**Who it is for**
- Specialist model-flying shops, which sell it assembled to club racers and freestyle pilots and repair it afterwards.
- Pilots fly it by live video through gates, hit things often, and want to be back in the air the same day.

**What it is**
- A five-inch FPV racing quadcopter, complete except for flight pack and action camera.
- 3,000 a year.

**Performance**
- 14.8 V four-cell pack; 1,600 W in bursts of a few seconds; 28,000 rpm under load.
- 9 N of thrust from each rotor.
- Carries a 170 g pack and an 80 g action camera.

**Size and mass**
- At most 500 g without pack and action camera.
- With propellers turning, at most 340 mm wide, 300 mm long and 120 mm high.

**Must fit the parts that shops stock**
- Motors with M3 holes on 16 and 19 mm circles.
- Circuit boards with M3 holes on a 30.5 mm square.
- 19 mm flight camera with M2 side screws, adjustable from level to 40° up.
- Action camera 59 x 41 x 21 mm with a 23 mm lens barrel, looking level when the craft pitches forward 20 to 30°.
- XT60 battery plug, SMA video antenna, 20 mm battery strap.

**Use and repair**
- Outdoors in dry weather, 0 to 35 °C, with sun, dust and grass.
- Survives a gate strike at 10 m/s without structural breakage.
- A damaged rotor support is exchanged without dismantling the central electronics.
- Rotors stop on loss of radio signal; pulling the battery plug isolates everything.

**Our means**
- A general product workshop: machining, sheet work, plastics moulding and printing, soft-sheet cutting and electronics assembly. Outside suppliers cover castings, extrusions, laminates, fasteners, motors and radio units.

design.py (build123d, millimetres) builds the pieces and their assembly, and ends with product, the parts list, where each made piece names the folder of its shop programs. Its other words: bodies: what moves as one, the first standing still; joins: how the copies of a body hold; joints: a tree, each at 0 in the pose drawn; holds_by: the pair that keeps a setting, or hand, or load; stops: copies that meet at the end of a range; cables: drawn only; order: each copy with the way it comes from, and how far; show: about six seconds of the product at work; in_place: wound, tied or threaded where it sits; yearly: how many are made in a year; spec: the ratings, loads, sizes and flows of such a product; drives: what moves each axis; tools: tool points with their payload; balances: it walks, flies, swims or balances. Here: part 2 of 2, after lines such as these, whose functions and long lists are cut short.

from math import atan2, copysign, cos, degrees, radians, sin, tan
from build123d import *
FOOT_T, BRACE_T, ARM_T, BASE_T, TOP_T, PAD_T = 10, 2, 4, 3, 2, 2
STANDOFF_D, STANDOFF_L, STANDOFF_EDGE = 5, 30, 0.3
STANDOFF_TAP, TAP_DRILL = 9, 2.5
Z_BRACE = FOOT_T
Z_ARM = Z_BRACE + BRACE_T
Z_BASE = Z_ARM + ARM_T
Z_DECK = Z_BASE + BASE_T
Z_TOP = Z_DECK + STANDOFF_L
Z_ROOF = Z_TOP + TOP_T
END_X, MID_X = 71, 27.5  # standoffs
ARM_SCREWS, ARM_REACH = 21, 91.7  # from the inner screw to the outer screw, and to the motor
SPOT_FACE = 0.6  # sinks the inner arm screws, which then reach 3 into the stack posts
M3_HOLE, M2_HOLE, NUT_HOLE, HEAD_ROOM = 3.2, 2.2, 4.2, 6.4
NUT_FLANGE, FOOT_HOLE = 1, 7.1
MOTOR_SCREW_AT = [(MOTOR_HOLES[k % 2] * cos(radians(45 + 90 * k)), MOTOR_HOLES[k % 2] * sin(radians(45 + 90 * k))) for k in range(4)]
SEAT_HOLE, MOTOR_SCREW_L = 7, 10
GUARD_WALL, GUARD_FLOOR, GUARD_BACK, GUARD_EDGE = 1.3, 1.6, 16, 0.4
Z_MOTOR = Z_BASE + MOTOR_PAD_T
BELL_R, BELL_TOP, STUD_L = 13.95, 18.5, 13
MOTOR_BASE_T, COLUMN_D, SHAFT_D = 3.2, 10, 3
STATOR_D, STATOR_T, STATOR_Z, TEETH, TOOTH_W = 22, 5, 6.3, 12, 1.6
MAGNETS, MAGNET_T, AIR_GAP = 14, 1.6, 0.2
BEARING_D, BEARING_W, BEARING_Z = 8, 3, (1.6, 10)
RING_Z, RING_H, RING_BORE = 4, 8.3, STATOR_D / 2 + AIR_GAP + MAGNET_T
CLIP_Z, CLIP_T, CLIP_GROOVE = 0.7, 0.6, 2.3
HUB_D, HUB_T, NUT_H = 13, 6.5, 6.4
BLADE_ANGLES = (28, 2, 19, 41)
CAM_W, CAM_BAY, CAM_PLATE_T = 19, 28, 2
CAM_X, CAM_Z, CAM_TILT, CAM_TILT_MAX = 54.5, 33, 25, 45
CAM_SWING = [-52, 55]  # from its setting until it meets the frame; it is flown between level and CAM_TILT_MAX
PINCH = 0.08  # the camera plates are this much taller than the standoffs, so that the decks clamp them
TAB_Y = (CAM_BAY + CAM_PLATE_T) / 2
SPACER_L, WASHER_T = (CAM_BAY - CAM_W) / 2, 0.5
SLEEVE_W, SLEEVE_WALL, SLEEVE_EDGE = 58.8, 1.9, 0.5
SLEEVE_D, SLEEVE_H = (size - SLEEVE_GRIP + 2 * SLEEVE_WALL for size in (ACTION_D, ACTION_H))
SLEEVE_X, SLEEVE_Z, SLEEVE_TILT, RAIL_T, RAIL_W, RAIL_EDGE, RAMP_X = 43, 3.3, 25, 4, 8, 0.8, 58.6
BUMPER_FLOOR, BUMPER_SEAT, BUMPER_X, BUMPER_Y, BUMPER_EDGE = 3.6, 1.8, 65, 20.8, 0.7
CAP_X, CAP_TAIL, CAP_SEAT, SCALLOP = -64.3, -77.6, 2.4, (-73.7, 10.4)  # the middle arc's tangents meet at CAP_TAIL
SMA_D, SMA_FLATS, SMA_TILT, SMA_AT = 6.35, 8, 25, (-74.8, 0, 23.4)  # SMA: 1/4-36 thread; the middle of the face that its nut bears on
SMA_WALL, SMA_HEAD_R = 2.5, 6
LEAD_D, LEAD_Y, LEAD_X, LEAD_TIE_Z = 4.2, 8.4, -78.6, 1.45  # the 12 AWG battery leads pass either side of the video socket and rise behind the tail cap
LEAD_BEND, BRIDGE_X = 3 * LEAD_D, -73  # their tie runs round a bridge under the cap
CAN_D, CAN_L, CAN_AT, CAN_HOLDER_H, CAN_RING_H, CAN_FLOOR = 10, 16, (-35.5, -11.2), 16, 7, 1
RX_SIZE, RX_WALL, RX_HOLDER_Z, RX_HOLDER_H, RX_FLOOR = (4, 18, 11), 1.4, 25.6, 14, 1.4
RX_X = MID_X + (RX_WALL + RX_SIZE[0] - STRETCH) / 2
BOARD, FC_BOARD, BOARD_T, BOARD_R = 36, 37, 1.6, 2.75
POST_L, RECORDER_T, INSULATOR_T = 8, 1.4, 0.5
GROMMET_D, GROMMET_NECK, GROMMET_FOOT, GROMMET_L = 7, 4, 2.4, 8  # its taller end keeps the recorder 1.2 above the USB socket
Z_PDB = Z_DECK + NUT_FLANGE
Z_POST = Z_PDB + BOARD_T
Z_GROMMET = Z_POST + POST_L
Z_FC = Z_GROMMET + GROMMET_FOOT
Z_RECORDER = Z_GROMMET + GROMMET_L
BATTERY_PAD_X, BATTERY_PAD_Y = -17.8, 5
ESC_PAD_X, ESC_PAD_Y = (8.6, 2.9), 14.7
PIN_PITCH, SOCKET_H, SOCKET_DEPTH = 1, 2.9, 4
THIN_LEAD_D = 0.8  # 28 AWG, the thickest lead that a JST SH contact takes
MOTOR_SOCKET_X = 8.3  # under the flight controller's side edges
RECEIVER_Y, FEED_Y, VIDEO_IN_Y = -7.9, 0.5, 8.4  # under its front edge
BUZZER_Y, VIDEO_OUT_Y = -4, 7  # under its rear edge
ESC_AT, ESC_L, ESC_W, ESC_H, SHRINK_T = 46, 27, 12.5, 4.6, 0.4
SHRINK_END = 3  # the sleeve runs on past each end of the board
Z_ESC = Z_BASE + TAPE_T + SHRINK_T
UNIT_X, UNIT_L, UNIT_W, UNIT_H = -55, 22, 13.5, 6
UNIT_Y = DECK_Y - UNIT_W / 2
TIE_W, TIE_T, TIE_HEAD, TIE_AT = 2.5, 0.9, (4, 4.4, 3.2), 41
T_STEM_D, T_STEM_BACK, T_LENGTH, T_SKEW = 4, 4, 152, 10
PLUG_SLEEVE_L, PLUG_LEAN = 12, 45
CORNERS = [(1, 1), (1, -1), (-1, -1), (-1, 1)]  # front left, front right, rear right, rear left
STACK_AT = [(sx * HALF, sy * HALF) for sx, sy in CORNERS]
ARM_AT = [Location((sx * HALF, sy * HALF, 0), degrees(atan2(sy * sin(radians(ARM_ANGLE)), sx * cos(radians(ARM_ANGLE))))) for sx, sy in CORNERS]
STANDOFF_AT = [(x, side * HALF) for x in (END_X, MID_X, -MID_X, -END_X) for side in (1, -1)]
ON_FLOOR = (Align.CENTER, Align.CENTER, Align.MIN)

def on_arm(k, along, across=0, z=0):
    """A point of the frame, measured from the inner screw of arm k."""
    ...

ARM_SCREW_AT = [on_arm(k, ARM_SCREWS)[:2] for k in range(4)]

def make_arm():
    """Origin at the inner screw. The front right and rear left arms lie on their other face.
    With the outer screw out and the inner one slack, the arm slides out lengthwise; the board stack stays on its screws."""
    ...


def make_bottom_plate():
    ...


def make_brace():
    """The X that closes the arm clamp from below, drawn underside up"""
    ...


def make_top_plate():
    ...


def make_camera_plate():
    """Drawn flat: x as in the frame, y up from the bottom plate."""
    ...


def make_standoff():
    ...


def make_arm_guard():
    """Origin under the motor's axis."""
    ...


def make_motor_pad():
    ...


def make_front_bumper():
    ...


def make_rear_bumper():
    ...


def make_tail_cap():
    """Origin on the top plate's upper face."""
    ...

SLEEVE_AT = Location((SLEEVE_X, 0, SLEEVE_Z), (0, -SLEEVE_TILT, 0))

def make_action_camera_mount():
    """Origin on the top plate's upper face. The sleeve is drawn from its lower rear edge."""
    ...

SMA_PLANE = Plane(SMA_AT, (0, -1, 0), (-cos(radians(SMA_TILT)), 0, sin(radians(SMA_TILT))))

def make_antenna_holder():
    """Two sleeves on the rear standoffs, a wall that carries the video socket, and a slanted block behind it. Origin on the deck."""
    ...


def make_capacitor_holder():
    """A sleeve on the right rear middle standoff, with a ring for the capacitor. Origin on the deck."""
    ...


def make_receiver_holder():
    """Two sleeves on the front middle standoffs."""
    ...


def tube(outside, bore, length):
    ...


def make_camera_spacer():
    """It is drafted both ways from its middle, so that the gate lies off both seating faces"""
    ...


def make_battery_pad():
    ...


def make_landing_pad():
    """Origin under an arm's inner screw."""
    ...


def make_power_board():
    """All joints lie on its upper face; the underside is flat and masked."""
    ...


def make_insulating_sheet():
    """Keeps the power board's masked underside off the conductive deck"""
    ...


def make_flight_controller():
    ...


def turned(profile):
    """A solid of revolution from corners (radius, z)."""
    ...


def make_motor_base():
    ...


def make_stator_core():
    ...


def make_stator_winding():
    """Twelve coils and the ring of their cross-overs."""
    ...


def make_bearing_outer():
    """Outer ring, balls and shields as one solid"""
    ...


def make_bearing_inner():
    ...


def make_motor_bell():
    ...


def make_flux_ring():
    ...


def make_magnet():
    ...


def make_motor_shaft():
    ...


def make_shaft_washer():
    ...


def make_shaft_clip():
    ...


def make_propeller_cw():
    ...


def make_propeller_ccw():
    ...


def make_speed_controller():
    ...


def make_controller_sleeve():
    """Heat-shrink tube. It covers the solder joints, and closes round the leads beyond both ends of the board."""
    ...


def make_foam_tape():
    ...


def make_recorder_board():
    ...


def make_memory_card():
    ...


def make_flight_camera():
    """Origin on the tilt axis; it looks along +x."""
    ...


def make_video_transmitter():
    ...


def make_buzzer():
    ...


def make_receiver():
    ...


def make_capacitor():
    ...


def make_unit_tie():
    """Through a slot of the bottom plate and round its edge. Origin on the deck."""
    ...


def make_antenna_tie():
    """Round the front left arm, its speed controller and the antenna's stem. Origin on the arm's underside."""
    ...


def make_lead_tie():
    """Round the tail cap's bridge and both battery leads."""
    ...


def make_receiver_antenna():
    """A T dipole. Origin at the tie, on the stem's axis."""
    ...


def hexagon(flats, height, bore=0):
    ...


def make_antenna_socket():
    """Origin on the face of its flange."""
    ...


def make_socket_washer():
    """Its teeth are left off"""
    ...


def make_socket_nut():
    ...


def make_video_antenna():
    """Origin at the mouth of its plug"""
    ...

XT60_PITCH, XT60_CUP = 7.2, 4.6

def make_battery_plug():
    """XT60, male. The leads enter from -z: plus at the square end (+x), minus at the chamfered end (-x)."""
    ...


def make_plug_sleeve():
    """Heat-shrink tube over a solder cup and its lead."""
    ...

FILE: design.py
def make_grommet():
    r, neck, waist = GROMMET_D / 2, GROMMET_NECK / 2, GROMMET_FOOT + BOARD_T
    return turned([(1.5, 0), (r, 0, 0.8), (r, GROMMET_FOOT), (neck, GROMMET_FOOT), (neck, waist), (r, waist), (r, GROMMET_L, 0.8), (1.5, GROMMET_L)])


def make_stack_post():
    with BuildPart() as post:
        add(hexagon(4.7, POST_L))
        with Locations((0, 0, POST_L)):
            Cylinder(3 / 2, 12, align=ON_FLOOR)
        Cylinder(3 / 2, 5, align=ON_FLOOR, mode=Mode.SUBTRACT)
    return post.part


def make_press_nut():
    """The knurl, which bites 0.15 into the plate all round, is left off"""
    return turned([(1.5, -2.6), (NUT_HOLE / 2 - 0.2, -2.6), (NUT_HOLE / 2, -2.3), (NUT_HOLE / 2, 0), (3.15, 0), (3.15, NUT_FLANGE - 0.2), (2.95, NUT_FLANGE), (1.5, NUT_FLANGE)])


def screw(d, length, head, key, key_depth):
    """A socket screw from its head's corners (radius, z)."""
    with BuildPart() as piece:
        add(turned([(0, -length), (d / 2 - 0.3, -length), (d / 2, 0.3 - length), (d / 2, 0), *head, (0, head[-1][1])]))
        with Locations((0, 0, head[-1][1] - key_depth)):
            add(hexagon(key, key_depth), mode=Mode.SUBTRACT)
    return piece.part


def make_button_screw(length=10):
    return screw(3, length, [(2.85, 0), (2.85, 0.25), (2.3, 1.25, 2), (1.2, 1.65)], 2, 1.1)


def make_motor_screw():
    """ISO 7380-2. It is turned half a turn past touch, which squeezes guard and pad by 8%, and its patch locks it; the tip stays 1.5 below the winding."""
    return screw(3, MOTOR_SCREW_L, [(3.45, 0), (3.45, 0.55), (2.6, 0.7), (2.1, 1.35, 2), (1.2, 1.65)], 2, 1.1)


def make_camera_screw():
    return screw(2, 10, [(1.9, 0), (1.9, 1.8), (1.7, 2)], 1.5, 1.1)


def make_camera_washer():
    return tube(5, M2_HOLE, WASHER_T)


def make_stack_nut():
    return hexagon(5.5, 2.4, 3)


def make_propeller_nut():
    """Flanged. Its nylon insert keeps it on under either hand of propeller."""
    with BuildPart() as nut:
        add(hexagon(8, NUT_H))
        add(turned([(0, 0), (4.7, 0), (4.7, 4.4), (3.9, 4.9), (3.75, 4.9), (3.75, NUT_H, 0.8), (0, NUT_H)]), mode=Mode.INTERSECT)
        add(turned([(0, 0), (5.6, 0), (5.6, 0.8), (3.8, 1.6), (0, 1.6)]))
        Hole(5 / 2)
    return nut.part


# ---------------------------------------------------------------- places

DOWN = Rot(180, 0, 0)
MOTOR_AT = [place * Pos(ARM_REACH, 0, Z_MOTOR) for place in ARM_AT]
ROTOR_AT = [Location(tuple(place.position), angle) for place, angle in zip(MOTOR_AT, BLADE_ANGLES)]
CAMERA_AT = Location((CAM_X, 0, CAM_Z), (0, -CAM_TILT, 0))
OUTWARD = [Location((CAM_X, 0, CAM_Z), (-90 * side, 0, 0)) for side in (1, -1)]
SOCKET_AT = Pos(0, 0, Z_DECK) * SMA_PLANE.location * Pos(0, 0, -SMA_WALL)
PLUG_AT = Location((-94.2, 0, 77.5), (0, -PLUG_LEAN, 90))
Z_CAN = Z_DECK + CAN_HOLDER_H - CAN_RING_H + CAN_FLOOR

if __name__ == "__main__":
    arm, standoff, guard, motor_pad, foot = make_arm(), make_standoff(), make_arm_guard(), make_motor_pad(), make_landing_pad()
    camera_plate, spacer, press_nut = make_camera_plate(), make_camera_spacer(), make_press_nut()
    short_screw, long_screw, motor_screw = make_button_screw(), make_button_screw(14), make_motor_screw()
    camera_screw, camera_washer = make_camera_screw(), make_camera_washer()
    base, core, winding, bell, ring, magnet = make_motor_base(), make_stator_core(), make_stator_winding(), make_motor_bell(), make_flux_ring(), make_magnet()
    shaft, washer, clip, outer, inner = make_motor_shaft(), make_shaft_washer(), make_shaft_clip(), make_bearing_outer(), make_bearing_inner()
    cw, ccw, prop_nut = make_propeller_cw(), make_propeller_ccw(), make_propeller_nut()
    esc, sleeve, tape, unit_tie = make_speed_controller(), make_controller_sleeve(), make_foam_tape(), make_unit_tie()
    post, grommet, stack_nut, plug_sleeve = make_stack_post(), make_grommet(), make_stack_nut(), make_plug_sleeve()
    low_seats = [Z_BASE - BUMPER_SEAT * (abs(x) == END_X) for x, y in STANDOFF_AT]
    top_seats = [Z_ROOF + {END_X: RAIL_T, MID_X: RAIL_T, -END_X: CAP_SEAT}.get(x, 0) for x, y in STANDOFF_AT]
    assembly = Compound(children=[
        Pos(0, 0, Z_BASE) * make_bottom_plate(),  # Bottom plate-1
        Pos(0, 0, Z_ARM) * DOWN * make_brace(),  # Brace-1
        Pos(0, 0, Z_TOP) * make_top_plate(),  # Top plate-1
        *[place * (Pos(0, 0, Z_BASE) * DOWN if k % 2 else Pos(0, 0, Z_ARM)) * arm for k, place in enumerate(ARM_AT)],  # Arm
        *[Location((0, side * TAB_Y + CAM_PLATE_T / 2, Z_DECK - PINCH / 2), (90, 0, 0)) * camera_plate for side in (1, -1)],  # Camera plate
        *[Pos(x, y, Z_DECK) * standoff for x, y in STANDOFF_AT],  # Standoff
        *[Pos(x, y, Z_DECK) * press_nut for x, y in STACK_AT + ARM_SCREW_AT],  # Press nut
        *[Pos(x, y, Z_BRACE + SPOT_FACE) * DOWN * long_screw for x, y in STACK_AT],  # Inner arm screw, nylon patch
        *[Pos(x, y, Z_BRACE) * DOWN * short_screw for x, y in ARM_SCREW_AT],  # Outer arm screw, nylon patch
        *[Pos(x, y, z) * DOWN * short_screw for (x, y), z in zip(STANDOFF_AT, low_seats)],  # Bottom screw, nylon patch
        *[Pos(x, y, z) * short_screw for (x, y), z in zip(STANDOFF_AT, top_seats)],  # Top screw, nylon patch
        *[place * foot for place in ARM_AT],  # Landing pad
        *[place * Pos(ARM_REACH, 0, Z_ARM - GUARD_FLOOR) * guard for place in ARM_AT],  # Arm guard
        *[place * Pos(ARM_REACH, 0, Z_BASE) * motor_pad for place in ARM_AT],  # Motor pad
        Pos(0, 0, Z_BASE - BUMPER_FLOOR) * make_front_bumper(),  # Front bumper-1
        Location((0, 0, Z_BASE - BUMPER_FLOOR), 180) * make_rear_bumper(),  # Rear bumper-1
        Pos(0, 0, Z_ROOF) * make_tail_cap(),  # Tail cap-1
        Pos(0, 0, Z_ROOF) * make_battery_pad(),  # Battery pad-1
        Pos(0, 0, Z_ROOF) * make_action_camera_mount(),  # Action camera mount-1
        Pos(0, 0, Z_DECK) * make_antenna_holder(),  # Antenna holder-1
        Pos(0, 0, Z_DECK) * make_capacitor_holder(),  # Capacitor holder-1
        Pos(0, 0, RX_HOLDER_Z) * make_receiver_holder(),  # Receiver holder-1
        *[place * base for place in MOTOR_AT],  # Motor base
        *[place * Pos(0, 0, STATOR_Z) * core for place in MOTOR_AT],  # Motor stator
        *[place * Pos(0, 0, STATOR_Z) * winding for place in MOTOR_AT],  # Motor winding
        *[place * Pos(0, 0, z) * outer for place in MOTOR_AT for z in BEARING_Z],  # Bearing outer ring
        *[place * Pos(0, 0, z) * inner for place in ROTOR_AT for z in BEARING_Z],  # Bearing inner ring
        *[place * bell for place in ROTOR_AT],  # Motor bell
        *[place * Pos(0, 0, RING_Z) * ring for place in ROTOR_AT],  # Motor rotor ring
        *[place * Location((0, 0, STATOR_Z), 360 * k / MAGNETS) * magnet for place in ROTOR_AT for k in range(MAGNETS)],  # Motor magnet
        *[place * shaft for place in ROTOR_AT],  # Motor shaft
        *[place * Pos(0, 0, CLIP_Z + CLIP_T) * washer for place in ROTOR_AT],  # Shaft washer
        *[place * Pos(0, 0, CLIP_Z) * clip for place in ROTOR_AT],  # Shaft clip
        *[place * Pos(x, y, Z_ARM - GUARD_FLOOR - Z_MOTOR) * DOWN * motor_screw for place in MOTOR_AT for x, y in MOTOR_SCREW_AT],  # Motor screw, nylon patch
        ROTOR_AT[0] * Pos(0, 0, BELL_TOP) * cw,  # Front propeller CW-1
        ROTOR_AT[1] * Pos(0, 0, BELL_TOP) * ccw,  # Front propeller CCW-1
        ROTOR_AT[2] * Pos(0, 0, BELL_TOP) * cw,  # Rear propeller CW-1
        ROTOR_AT[3] * Pos(0, 0, BELL_TOP) * ccw,  # Rear propeller CCW-1
        *[place * Pos(0, 0, BELL_TOP + HUB_T) * prop_nut for place in ROTOR_AT],  # Propeller nut
        *[place * Pos(ESC_AT, 0, Z_BASE) * tape for place in ARM_AT],  # Foam tape
        *[place * Pos(ESC_AT, 0, Z_ESC) * esc for place in ARM_AT],  # Speed controller
        *[place * Pos(ESC_AT, 0, Z_ESC) * sleeve for place in ARM_AT],  # Controller sleeve
        Pos(0, 0, Z_DECK) * make_insulating_sheet(),  # Insulating sheet-1
        Pos(0, 0, Z_PDB) * make_power_board(),  # Power board-1
        *[Pos(x, y, Z_POST) * post for x, y in STACK_AT],  # Stack post
        *[Pos(x, y, Z_GROMMET) * grommet for x, y in STACK_AT],  # Grommet
        Pos(0, 0, Z_FC) * make_flight_controller(),  # Flight controller-1
        Pos(0, 0, Z_RECORDER) * make_recorder_board(),  # Recorder board-1
        Pos(0, 0, Z_RECORDER) * make_memory_card(),  # Memory card-1
        *[Pos(x, y, Z_RECORDER + RECORDER_T) * stack_nut for x, y in STACK_AT],  # Stack nut, thread lock
        CAMERA_AT * make_flight_camera(),  # Flight camera-1
        *[place * Pos(0, 0, CAM_W / 2) * spacer for place in OUTWARD],  # Camera spacer
        *[place * Pos(0, 0, CAM_BAY / 2 + CAM_PLATE_T) * camera_washer for place in OUTWARD],  # Camera washer
        *[place * Pos(0, 0, CAM_BAY / 2 + CAM_PLATE_T + WASHER_T) * camera_screw for place in OUTWARD],  # Camera screw
        Pos(UNIT_X, UNIT_Y, Z_DECK) * make_video_transmitter(),  # Video transmitter-1
        Pos(UNIT_X, -UNIT_Y, Z_DECK) * make_buzzer(),  # Buzzer-1
        *[Pos(UNIT_X + 2, side * UNIT_Y, Z_DECK) * unit_tie for side in (1, -1)],  # Cable tie
        Pos(RX_X, 0, RX_HOLDER_Z + RX_FLOOR) * make_receiver(),  # Receiver-1
        Pos(*CAN_AT, Z_CAN) * make_capacitor(),  # Capacitor-1
        ARM_AT[0] * Pos(TIE_AT, 0, Z_ARM - T_STEM_D / 2) * make_receiver_antenna(),  # Receiver antenna-1
        ARM_AT[0] * Pos(TIE_AT, 0, Z_ARM) * make_antenna_tie(),  # Antenna tie-1
        SOCKET_AT * make_antenna_socket(),  # Antenna socket-1
        SOCKET_AT * Pos(0, 0, SMA_WALL) * make_socket_washer(),  # Socket washer-1
        SOCKET_AT * Pos(0, 0, SMA_WALL + 0.5) * make_socket_nut(),  # Socket nut-1
        SOCKET_AT * Pos(0, 0, 6) * make_video_antenna(),  # Video antenna-1
        PLUG_AT * make_battery_plug(),  # Battery plug-1
        *[PLUG_AT * Pos(side * XT60_PITCH / 2, 0, 0) * plug_sleeve for side in (1, -1)],  # Plug sleeve
        Pos(0, 0, Z_ROOF + LEAD_TIE_Z) * make_lead_tie(),  # Lead tie-1
    ])

# ---------------------------------------------------------------- wiring

def wire(d, colour, points, first=None, last=None, end_on="frame", held=(), upright=None):
    """A lead through points; first and last are its directions at the ends. From each point numbered in `held` it runs straight to the next; at the point `upright` it rises plumb."""
    spots = [Vector(p) for p in points]
    steps = [(b - a).normalized() for a, b in zip(spots, spots[1:])]
    ways = [Vector(first or steps[0]), *[a + b for a, b in zip(steps, steps[1:])], Vector(last or steps[-1])]
    for k in held:
        ways[k] = ways[k + 1] = steps[k]
    if upright:
        ways[upright] = Vector(0, 0, 1)
    bodies = ["frame"] * (len(spots) - 1) + [end_on]
    finish = f"{colour} plastic"
    return {"d": d, "finish": finish, "through": [[body, list(p), list(w.normalized())] for body, p, w in zip(bodies, spots, ways)]}


def loom(colours, points, last, held=(0,)):
    """Thin leads side by side, one for each pin of a socket that has a colour."""
    shifts = [(k - (len(colours) - 1) / 2) * PIN_PITCH for k in range(len(colours))]
    return [wire(THIN_LEAD_D, colour, [(x, y + shift, z) for x, y, z in points], last=last, held=held) for colour, shift in zip(colours, shifts) if colour]


def from_socket(way, along, size=FC_BOARD, z=Z_FC - SOCKET_H / 2):
    """From a socket's contact straight out to the edge of its board, which faces `way`."""
    return [(way[0] * reach or along, way[1] * reach or along, z) for reach in (size / 2 - SOCKET_DEPTH, size / 2)]


def esc_pads(k):
    """The power board's plus and minus pad for arm k."""
    sx, sy = CORNERS[k]
    return [(sx * x, sy * ESC_PAD_Y) for x in (ESC_PAD_X if k % 2 else ESC_PAD_X[::-1])]


def arm_wires(k):
    (sx, sy), side = CORNERS[k], -1 if k % 2 else 1
    z, near, far, mouth = Z_ESC + ESC_H - 1, ESC_AT - ESC_L / 2 + 1.5, ESC_AT + ESC_L / 2 - 1.5, 1.5 + SHRINK_END
    from_esc = lambda across: [on_arm(k, near, across, z), on_arm(k, near - mouth, across, z)]
    supply = [[*from_esc(-3.5 * side), on_arm(k, 18, 0.4 * side, 22.2), (sx * 12.4, sy * 22, 22.8), (sx * ESC_PAD_X[0], sy * ESC_PAD_Y, Z_POST + 1)],
              [*from_esc(3.5 * side), on_arm(k, 17, 5.6 * side, 22.2), (sx * 7.6, sy * 22.8, 22.8), (sx * ESC_PAD_X[1], sy * ESC_PAD_Y, Z_POST + 1)]]
    pin_1 = sx * MOTOR_SOCKET_X - sy * PIN_PITCH / 2  # pin 2 is ground and stays empty: the signal returns by the black supply lead
    signal = [*from_esc(0), on_arm(k, 20, 2 * side, 24.4), (sx * 11.6, sy * 25.6, 29), *from_socket((0, sy), pin_1)[::-1]]
    phases = [[on_arm(k, far, 3.8 * n, z), on_arm(k, far + mouth, 3.8 * n, z), on_arm(k, 70, 2.9 * n, 20.4),
               on_arm(k, ARM_REACH - BELL_R, 1.75 * n, Z_MOTOR + 2.2), on_arm(k, ARM_REACH - 8.5, 1.75 * n, Z_MOTOR + 4.2)] for n in (-1, 0, 1)]
    return [*[wire(2, colour, points, held=(0,)) for colour, points in zip(("black", "red")[::side], supply)],
            wire(THIN_LEAD_D, "white", signal, held=(0, 4)), *[wire(1.6, "black", points, held=(0,)) for points in phases]]


def battery_lead(colour, side):
    """From its pad past the video socket, up the tail cap's bridge and through the tie to its cup of the plug."""
    bend = Location((LEAD_X + LEAD_BEND, side * LEAD_Y, Z_ROOF + LEAD_TIE_Z))
    round_cap = [spot(bend * Rot(0, angle, 0), 0, 0, -LEAD_BEND) for angle in (15, 40, 65, 90)]
    points = [(BATTERY_PAD_X, side * BATTERY_PAD_Y, Z_POST + LEAD_D / 2), (-33, side * 2.8, 24.6), (-45, side * 3, 30.4), (-58, side * 7.2, 37.8), *round_cap,
              *[spot(PLUG_AT, side * XT60_PITCH / 2, 0, z) for z in (-PLUG_SLEEVE_L, -4)]]
    return wire(LEAD_D, colour, points, ASTERN, held=(8,), upright=7)


def spot(place, x, y, z):
    return tuple((place * Pos(x, y, z)).position)


AHEAD, ASTERN, DOWNWARD = (1, 0, 0), (-1, 0, 0), (0, 0, -1)
ON_PDB, IN_RECORDER = Z_POST + SOCKET_H / 2, Z_RECORDER + RECORDER_T + 1.6
RX_TOP = RX_HOLDER_Z + RX_FLOOR + RX_SIZE[2]
CAM_SLACK = [(24.4, -1.5, 28), (25.6, -7, 23), (31, -11, 21.6), (36.6, -8, 22.6), (40, -2, 25.6)]  # a bow under the receiver holder lets the camera reach both stops

# Battery rail: a 4S LiPo pack, 14.8 V (16.8 V full), 1.3 Ah, 108 A in bursts. It is charged apart and strapped on the pad for a flight.
#   XT60 plug (red to its square end, black to its chamfered end), two 12 AWG leads, power board; the capacitor and a surge diode lie across the battery pads.
#   The leads are tied to the tail cap 10 above the blades and point up. At 76 A the pack is empty in a minute; each lead then sheds 30 W/m into the slipstream.
#   Such racers have no fuse: the flight controller watches the pack's voltage, and warns by buzzer and video overlay.
#   Each motor, 27 A for a few seconds and 2.3 A from the pack in a hover: 18 AWG pair from the power board to its 30 A speed controller,
#   the motor's own three 20 AWG leads on to the winding, and a white DShot lead from the flight controller.
#   The controllers commutate by back EMF and brake electrically. The heavy leads lie flat on their pads and are soldered there.
# 5 V rail: the power board's step-down converter, 2 A; five leads (5 V and ground twice, for 1 A contacts, and battery sense) to the flight controller. From there:
#   receiver 0.1 A (5 V, ground, two serial leads), recorder and camera 0.6 A (5 V, ground, video), transmitter 0.4 A (5 V, ground, video),
#   buzzer 0.06 A (5 V, switched ground). One sleeved lead joins camera and recorder; a coaxial lead runs to each antenna.
#   Every lead of the flight controller ends in a keyed JST SH plug, in a socket under the board's edge. Only the motors' sockets have two pins, so that 5 V can't be plugged onto a signal lead.
# 3.3 V rail: the flight controller's regulator, 0.1 A, for its processor and gyroscope.
# Stop: the radio's arming switch or loss of signal cuts all four motors; pulling the plug isolates everything.
CABLES = [
    battery_lead("red", 1),
    battery_lead("black", -1),
    wire(1, "black", [(CAN_AT[0], CAN_AT[1] + 2.5, Z_CAN - 1.5), (CAN_AT[0] + 3.6, -8.6, Z_POST + 1.6), (BATTERY_PAD_X - 5.4, -8.3, Z_POST + 0.5)], DOWNWARD, AHEAD),
    wire(1, "red", [(CAN_AT[0], CAN_AT[1] - 2.5, Z_CAN - 1.5), (CAN_AT[0], -9.5, 21), (CAN_AT[0], 2, 20.6), (-30.5, 7.8, 22.1), (BATTERY_PAD_X - 5.4, 8.3, Z_POST + 0.5)], DOWNWARD, AHEAD),
    *[lead for k in range(4) for lead in arm_wires(k)],
    *loom(("red", "black", "orange", "black", "red"), [*from_socket(AHEAD, FEED_Y, BOARD, ON_PDB), (22, FEED_Y, (Z_POST + Z_FC) / 2), *from_socket(AHEAD, FEED_Y)[::-1]], ASTERN, (0, 3)),
    *loom(("white", "green", "black", "red"), [*from_socket(AHEAD, RECEIVER_Y), (23, -7, 35), (27.6, -5.4, 42), (RX_X, -5.2, RX_TOP)], DOWNWARD),
    *loom(("yellow", "black", "red"), [*from_socket(AHEAD, VIDEO_IN_Y), (23, VIDEO_IN_Y, 35.6), (17.7, VIDEO_IN_Y, IN_RECORDER)], ASTERN),
    *loom(("red", "black", "yellow"), [*from_socket(ASTERN, VIDEO_OUT_Y), (-27, VIDEO_OUT_Y + 2, 30), (-37, UNIT_Y - 0.5, 24.6), (UNIT_X + UNIT_L / 2, UNIT_Y, Z_DECK + 3.5)], ASTERN),
    *loom(("red", None, "blue"), [*from_socket(ASTERN, BUZZER_Y), (-27, BUZZER_Y + 1, 32), (-38, BUZZER_Y + 0.8, 36), (-45, -8.6, 34), (-47.5, -UNIT_Y + 1, Z_DECK + UNIT_H)], DOWNWARD),
    wire(1.2, "black", [(17.7, 0, IN_RECORDER), (23.8, 0, 36.2), *CAM_SLACK, spot(CAMERA_AT, -10, 0, 0)], AHEAD, Plane(CAMERA_AT).x_dir, "camera"),
    wire(1.2, "#b87333", [spot(SOCKET_AT, 0, 0, -8), (-59.5, 1.2, 34), (-53, 6.4, 29.4), (UNIT_X + 7.5, UNIT_Y - 2, Z_DECK + UNIT_H + 1.8)], -SMA_PLANE.z_dir),
    wire(1.1, "black", [on_arm(0, TIE_AT - T_STEM_BACK, 0, Z_ARM - T_STEM_D / 2), on_arm(0, 31.6, -4.4, 10), on_arm(0, 30, -12, 13.5), (39.5, 29, 26), (32.6, 20.5, 40), (31.8, 14.5, 42.8),
                        (RX_X, 7.8, 41.8), (RX_X, 5, RX_TOP)], Vector(on_arm(0, 0)) - Vector(on_arm(0, 1)), DOWNWARD),
]


# ---------------------------------------------------------------- product

def copies(name, *numbers):
    return [f"{name}-{n}" for n in numbers]


def every(name, count):
    return copies(name, *range(1, count + 1))


def stator_parts(n):
    return [f"{name}-{n}" for name in ("Motor base", "Motor stator", "Motor winding")] + copies("Bearing outer ring", 2 * n - 1, 2 * n)


def rotor_parts(n):
    return ([f"{name}-{n}" for name in ("Motor bell", "Motor rotor ring", "Motor shaft", "Shaft washer", "Shaft clip")]
            + copies("Bearing inner ring", 2 * n - 1, 2 * n) + copies("Motor magnet", *range(MAGNETS * (n - 1) + 1, MAGNETS * n + 1)))


def put(names, way=(0, 0, 1), travel=40):
    return {"put": names, "from": list(way), "travel": travel}


def thread(d, pitch, start, end, male=False):
    return {"male": male, "d": d, "pitch": pitch, "from": list(start), "to": list(end)}


def made(folder, material, finish, **more):
    return {"folder": folder, "material": material, "finish": finish, **more}


def bought(name, material, finish, grams, *threads):
    return {"bought": name, "material": material, "finish": finish, "grams": grams, **({"threads": list(threads)} if threads else {})}


CARBON = "carbon fibre laminate"
TPU = "TPU"  # 95 Shore A, UV-stabilised
CARBON_LOOK, TPU_LOOK = "#303032 plastic", "#9a9a9a plastic"
MOTOR = "brushless outrunner motor 2205, 2300 KV, 14.8 V 27 A 400 W, sensorless"
ESC = "speed controller (ESC) 30 A, 2-4S, DShot, in its sleeve"
RECORDER = "camera recorder board 5 V 2 W, 30.5 mm holes, with microSD card"
PIGTAIL = "XT60 battery plug on 12 AWG leads, 14.8 V, 60 A lasting, 180 A peak"
ROTORS = ["front left rotor", "front right rotor", "rear right rotor", "rear left rotor"]
PROPELLERS = ["Front propeller CW-1", "Front propeller CCW-1", "Rear propeller CW-1", "Rear propeller CCW-1"]
SPIN = [-1, 1, -1, 1]
ALUMINIUM, STEEL = "aluminium 6061-T6", "bearing steel 100Cr6"
SMA_PITCH = 25.4 / 36

product = {
    "name": "FPV racing quadcopter",
    "yearly": 3000,
    "balances": True,
    "pieces": {
        "Arm": made("arm", CARBON, CARBON_LOOK),
        "Bottom plate": made("bottom_plate", CARBON, CARBON_LOOK),
        "Brace": made("brace", CARBON, CARBON_LOOK),
        "Top plate": made("top_plate", CARBON, CARBON_LOOK),
        "Camera plate": made("camera_plate", CARBON, CARBON_LOOK),
        "Standoff": made("standoff", ALUMINIUM, "black anodised",
                         threads=[thread(3, 0.5, (0, 0, 0), (0, 0, STANDOFF_TAP)), thread(3, 0.5, (0, 0, STANDOFF_L), (0, 0, STANDOFF_L - STANDOFF_TAP))]),
        "Arm guard": made("arm_guard", TPU, TPU_LOOK),
        "Motor pad": made("motor_pad", TPU, TPU_LOOK),
        "Front bumper": made("front_bumper", TPU, TPU_LOOK),
        "Rear bumper": made("rear_bumper", TPU, TPU_LOOK),
        "Tail cap": made("tail_cap", TPU, TPU_LOOK),
        "Action camera mount": made("action_camera_mount", TPU, TPU_LOOK),
        "Antenna holder": made("antenna_holder", TPU, TPU_LOOK),
        "Capacitor holder": made("capacitor_holder", TPU, TPU_LOOK),
        "Receiver holder": made("receiver_holder", TPU, TPU_LOOK),
        "Camera spacer": made("camera_spacer", "ASA", TPU_LOOK),
        "Battery pad": made("battery_pad", "rubber EPDM", "black rubber"),
        "Landing pad": made("landing_pad", "foam", "black rubber"),
        "Insulating sheet": made("insulating_sheet", "PET", "black plastic"),
        "Power board": made("power_board", "FR4", "black plastic"),
        "Flight controller": made("flight_controller", "FR4", "black plastic"),
        "Press nut": bought("knurled press nut M3 for carbon plate", "stainless steel 304", "stainless steel", 0.3, thread(3, 0.5, (0, 0, NUT_FLANGE), (0, 0, -2.6))),
        "Inner arm screw, nylon patch": {"bought": "ISO7380 M3x14", "finish": "blackened steel"},
        **{name: {"bought": "ISO7380 M3x10", "finish": "blackened steel"} for name in ("Outer arm screw, nylon patch", "Bottom screw, nylon patch", "Top screw, nylon patch")},
        "Motor screw, nylon patch": bought("flanged button head screw M3x10, ISO 7380-2, 10.9", "bolt steel 23MnB4", "blackened steel", 0.8,
                                           thread(3, 0.5, (0, 0, 0), (0, 0, -MOTOR_SCREW_L), male=True)),
        "Motor base": bought(MOTOR, ALUMINIUM, "#c81e3c paint", 3.8, *[thread(3, 0.5, (x, y, 0), (x, y, MOTOR_BASE_T)) for x, y in MOTOR_SCREW_AT]),
        "Motor stator": bought(MOTOR, "electrical steel M270-35A", "#35553f paint", 5.4),
        "Motor winding": bought(MOTOR, "copper", "copper", 3.8),
        "Bearing outer ring": bought(MOTOR, STEEL, "steel", 0.45),
        "Bearing inner ring": bought(MOTOR, STEEL, "steel", 0.15),
        "Motor bell": bought(MOTOR, ALUMINIUM, "#c81e3c paint", 3.5, thread(5, 0.8, (0, 0, BELL_TOP + STUD_L), (0, 0, BELL_TOP + 4), male=True)),
        "Motor rotor ring": bought(MOTOR, "mild steel S235", "black paint", 5.2),
        "Motor magnet": bought(MOTOR, "neodymium", "nickel", 0.3),
        "Motor shaft": bought(MOTOR, "stainless steel 420", "steel", 1),
        "Shaft washer": bought(MOTOR, "brass C260", "brass", 0.02),
        "Shaft clip": bought(MOTOR, "spring steel", "blackened steel", 0.08),
        **{f"{end} propeller {hand}": bought(f"three-blade propeller 5x4 inch, {hand}", "PC", colour, 4)
           for end, colour in (("Front", "#e8242e plastic"), ("Rear", "#0c8f9c plastic")) for hand in ("CW", "CCW")},
        "Propeller nut": bought("flanged nylon-insert lock nut M5, low", "cold-heading steel C10C", "zinc steel", 1.5, thread(5, 0.8, (0, 0, 0), (0, 0, NUT_H))),
        "Foam tape": bought("double-sided foam tape 1 mm", "foam", "grey rubber", 0.15),
        "Speed controller": bought(ESC, "FR4", "#22262a plastic", 3.6),
        "Controller sleeve": bought(ESC, "PVC", "clear", 0.4),
        "Stack post": bought("brass hexagon spacer M3 x 8, with a 12 mm stud", "brass C360", "brass", 1.6,
                             thread(3, 0.5, (0, 0, 0), (0, 0, 5)), thread(3, 0.5, (0, 0, POST_L + 12), (0, 0, POST_L), male=True)),
        "Grommet": bought("silicone damping grommet M3", "silicone", "#2f9fd8 rubber", 0.2),
        "Recorder board": bought(RECORDER, "FR4", "#22262a plastic", 8),
        "Memory card": bought(RECORDER, "ABS", "#c02030 plastic", 0.3),
        "Stack nut, thread lock": {"bought": "ISO4032 M3", "finish": "brass"},
        "Flight camera": bought("FPV camera 19 mm, 5 V 0.8 W", "ABS", "black plastic", 7,
                                *[thread(2, 0.4, (0, side * CAM_W / 2, 0), (0, side * (CAM_W / 2 - 4), 0)) for side in (1, -1)]),
        "Camera washer": {"bought": "DIN137 M2"},
        "Camera screw": {"bought": "ISO4762 M2x10", "finish": "stainless steel"},
        "Video transmitter": bought("video transmitter 5.8 GHz, 5 V 2 W", "FR4", "#d8c81e plastic", 4),
        "Buzzer": bought("buzzer module 5 V 0.3 W", "ABS", "#4a4e52 plastic", 4),
        **{name: bought("cable tie 2.5 mm", "PA6", "black plastic", 0.2) for name in ("Cable tie", "Antenna tie", "Lead tie")},
        "Receiver": bought("radio receiver 868 MHz, 5 V 0.5 W", "FR4", "#22262a plastic", 1),
        "Capacitor": bought("low-ESR capacitor 680 uF 25 V, 10 x 16", ALUMINIUM, "#1d5a22 plastic", 2),
        "Receiver antenna": bought("T dipole antenna 868 MHz", "TPE", "black rubber", 3.4),
        "Antenna socket": bought("SMA bulkhead socket on a pigtail", "brass C360", "gold", 3, thread(SMA_D, SMA_PITCH, (0, 0, 11), (0, 0, 0), male=True)),
        "Socket washer": bought("SMA toothed lock washer 1/4", "phosphor bronze", "gold", 0.1),
        "Socket nut": bought("SMA nut 1/4-36", "brass C360", "gold", 0.4, thread(SMA_D, SMA_PITCH, (0, 0, 0), (0, 0, 2))),
        "Video antenna": bought("stubby antenna 5.8 GHz, SMA", "PC", "black plastic", 3, thread(SMA_D, SMA_PITCH, (0, 0, 0), (0, 0, 5))),
        "Battery plug": bought(PIGTAIL, "PA6", "#f0b028 plastic", 3.5),
        "Plug sleeve": bought(PIGTAIL, "HDPE", "black rubber", 0.1),
    },
    "bodies": {
        "frame": ["Bottom plate-1"],
        **{name: rotor_parts(n) + [PROPELLERS[n - 1], f"Propeller nut-{n}"] for n, name in enumerate(ROTORS, 1)},
        "camera": ["Flight camera-1", *every("Camera screw", 2)],
    },
    "joins": [
        *[[nut, "Bottom plate-1", "press"] for nut in every("Press nut", 8)],
        *[[pad, "Brace-1", "glue"] for pad in every("Landing pad", 4)],
        *[[f"Foam tape-{n}", f"{other}-{n}", "glue"] for n in range(1, 5) for other in ("Arm", "Controller sleeve")],
        ["Battery pad-1", "Top plate-1", "glue"],
        ["Capacitor-1", "Capacitor holder-1", "press"],
        ["Receiver-1", "Receiver holder-1", "press"],
        *[[f"{name} holder-1", f"Standoff-{n}", "press"] for name, numbers in (("Receiver", (3, 4)), ("Capacitor", (6,)), ("Antenna", (7, 8))) for n in numbers],
        *[[f"Camera spacer-{n}", f"Camera plate-{n}", "glue"] for n in (1, 2)],
        ["Insulating sheet-1", "Bottom plate-1", "glue"],
        ["Memory card-1", "Recorder board-1", "press"],  # it is held by the contact springs of its socket
        *[[f"Cable tie-{n}", other, "tie"] for n, unit in ((1, "Video transmitter-1"), (2, "Buzzer-1")) for other in (unit, "Bottom plate-1")],
        *[["Antenna tie-1", other, "tie"] for other in ("Receiver antenna-1", "Arm-1")],
        ["Lead tie-1", "Tail cap-1", "tie"],
    ],
    "joints": [
        *[{"name": name, "type": "hinge", "on": "frame", "moves": name, "at": list(spot(place, 0, 0, STATOR_Z)), "axis": [0, 0, 1]} for name, place in zip(ROTORS, MOTOR_AT)],
        {"name": "camera tilt", "type": "hinge", "on": "frame", "moves": "camera", "at": [CAM_X, 0, CAM_Z], "axis": [0, -1, 0],
         "range": CAM_SWING, "holds_by": ["Camera spacer-1", "Flight camera-1"]},
    ],
    "stops": [{"joint": "camera tilt", "at": at, "between": ["Flight camera-1", other]} for at, other in zip(CAM_SWING, ("Bottom plate-1", "Top plate-1"))],
    # 4.15 mN m an ampere: 19 A lasting, 27 A peak; 28,000 rpm under load
    "drives": [{"joint": name, "by": [f"Motor stator-{n}", f"Motor rotor ring-{n}"], "rated": 0.08, "peak": 0.11, "speed": 28000 * 6} for n, name in enumerate(ROTORS, 1)],
    # The action camera and the pack with its strap are the pilot's own, and count as loads
    "tools": [{"on": "Action camera mount-1", "at": list(spot(Pos(0, 0, Z_ROOF) * SLEEVE_AT, SLEEVE_D / 2, 0, SLEEVE_WALL)), "payload_kg": 0.08},
              {"on": "Battery pad-1", "at": [-22, 0, Z_ROOF + PAD_T], "payload_kg": 0.17}],
    "cables": CABLES,
    "order": [
        put(["Bottom plate-1"]),
        put(every("Press nut", 8)),
        put(["Front bumper-1", "Rear bumper-1"], DOWNWARD),
        put(every("Standoff", 8)),
        put(every("Bottom screw, nylon patch", 8), DOWNWARD),
        *[put([arm], DOWNWARD) for arm in every("Arm", 4)],
        put(["Brace-1"], DOWNWARD),
        put(every("Inner arm screw, nylon patch", 4) + every("Outer arm screw, nylon patch", 4), DOWNWARD),
        put(every("Landing pad", 4), DOWNWARD),
        put(every("Arm guard", 4), DOWNWARD),
        put(every("Motor pad", 4)),
        *[put(stator_parts(n) + rotor_parts(n)) for n in range(1, 5)],
        put(every("Motor screw, nylon patch", 16), DOWNWARD),
        put(every("Foam tape", 4)),
        *[put([f"Speed controller-{n}", f"Controller sleeve-{n}"]) for n in range(1, 5)],
        {"group": "tail", "steps": [put(["Antenna holder-1"]), put(["Antenna socket-1"], -SMA_PLANE.z_dir),
                                    put(["Socket washer-1"], SMA_PLANE.z_dir), put(["Socket nut-1"], SMA_PLANE.z_dir)]},
        put(["@tail"]),
        put(["Insulating sheet-1"]),
        put(["Power board-1"]),
        put(["Battery plug-1", *every("Plug sleeve", 2)]),  # the heavy leads are soldered now, from above, and laid over the antenna holder
        {"group": "can", "steps": [put(["Capacitor holder-1"]), put(["Capacitor-1"])]},
        put(["@can"]),  # its two leads go to the outer edges of the battery pads
        put(every("Stack post", 4)),
        {"group": "controller", "steps": [put(["Flight controller-1"]), put(every("Grommet", 4), travel=12)]},
        put(["@controller"]),  # the feed and the four signal leads are plugged in; each unit that follows is plugged in as it is fitted
        put(["Recorder board-1", "Memory card-1"]),
        put(every("Stack nut, thread lock", 4)),
        put(["Video transmitter-1", "Buzzer-1"]),
        put(["Receiver antenna-1"], DOWNWARD),
        {"put": every("Cable tie", 2) + ["Antenna tie-1"], "in_place": "tied"},
        {"group": "radio", "steps": [put(["Receiver holder-1"]), put(["Receiver-1"])]},
        put(["@radio"]),
        # The camera's cage is built on the bench, lying on its side. Each spacer is glued to its plate round the screw.
        *[{"group": f"cheek {n}", "steps": [put([f"Camera screw-{n}"]), *[put([f"{name}-{n}"], (0, -side, 0), 20) for name in ("Camera washer", "Camera plate", "Camera spacer")]]}
          for n, side in ((1, 1), (2, -1))],
        {"group": "cage", "steps": [put(["Flight camera-1"]), put(["@cheek 1"], (0, 1, 0), 20), put(["@cheek 2"], (0, -1, 0), 20)]},
        put(["@cage"]),
        put(["Top plate-1"]),
        put(["Battery pad-1"]),
        put(["Tail cap-1"]),
        put(["Action camera mount-1"]),
        put(copies("Top screw, nylon patch", 1, 2, 5, 6, 7, 8), travel=60),
        {"put": copies("Top screw, nylon patch", 3, 4), "path": [[0, 0, 12], [-10, 0, 0], [0, 0, 45]]},  # behind the sleeve: a ball-end driver, 7 degrees off upright
        {"put": ["Lead tie-1"], "in_place": "tied"},
        put(["Video antenna-1"], SMA_PLANE.z_dir),
        put(PROPELLERS),
        put(every("Propeller nut", 4)),
    ],
    "show": [
        {"move": {"camera tilt": -CAM_TILT}, "seconds": 0.7},
        {"move": {"camera tilt": CAM_TILT_MAX - CAM_TILT}, "seconds": 1},
        {"move": {"camera tilt": 0, **{name: 360 * way for name, way in zip(ROTORS, SPIN)}}, "seconds": 1.3},
        {"move": {name: 2880 * way for name, way in zip(ROTORS, SPIN)}, "seconds": 3, "steady": True},
    ],
    # Estimate of the dry mass: frame kit 160, motors 112, propellers 22, electrics 80, accessories 45. With pack and action camera it flies at 670 g.
    "spec": {"grams": 420, "volts": 14.8, "watts": 1600, "rpm": 28000,
             "loads": [{"on": f"Motor base-{n}", "newtons": 9, "way": [0, 0, 1]} for n in range(1, 5)]},
}
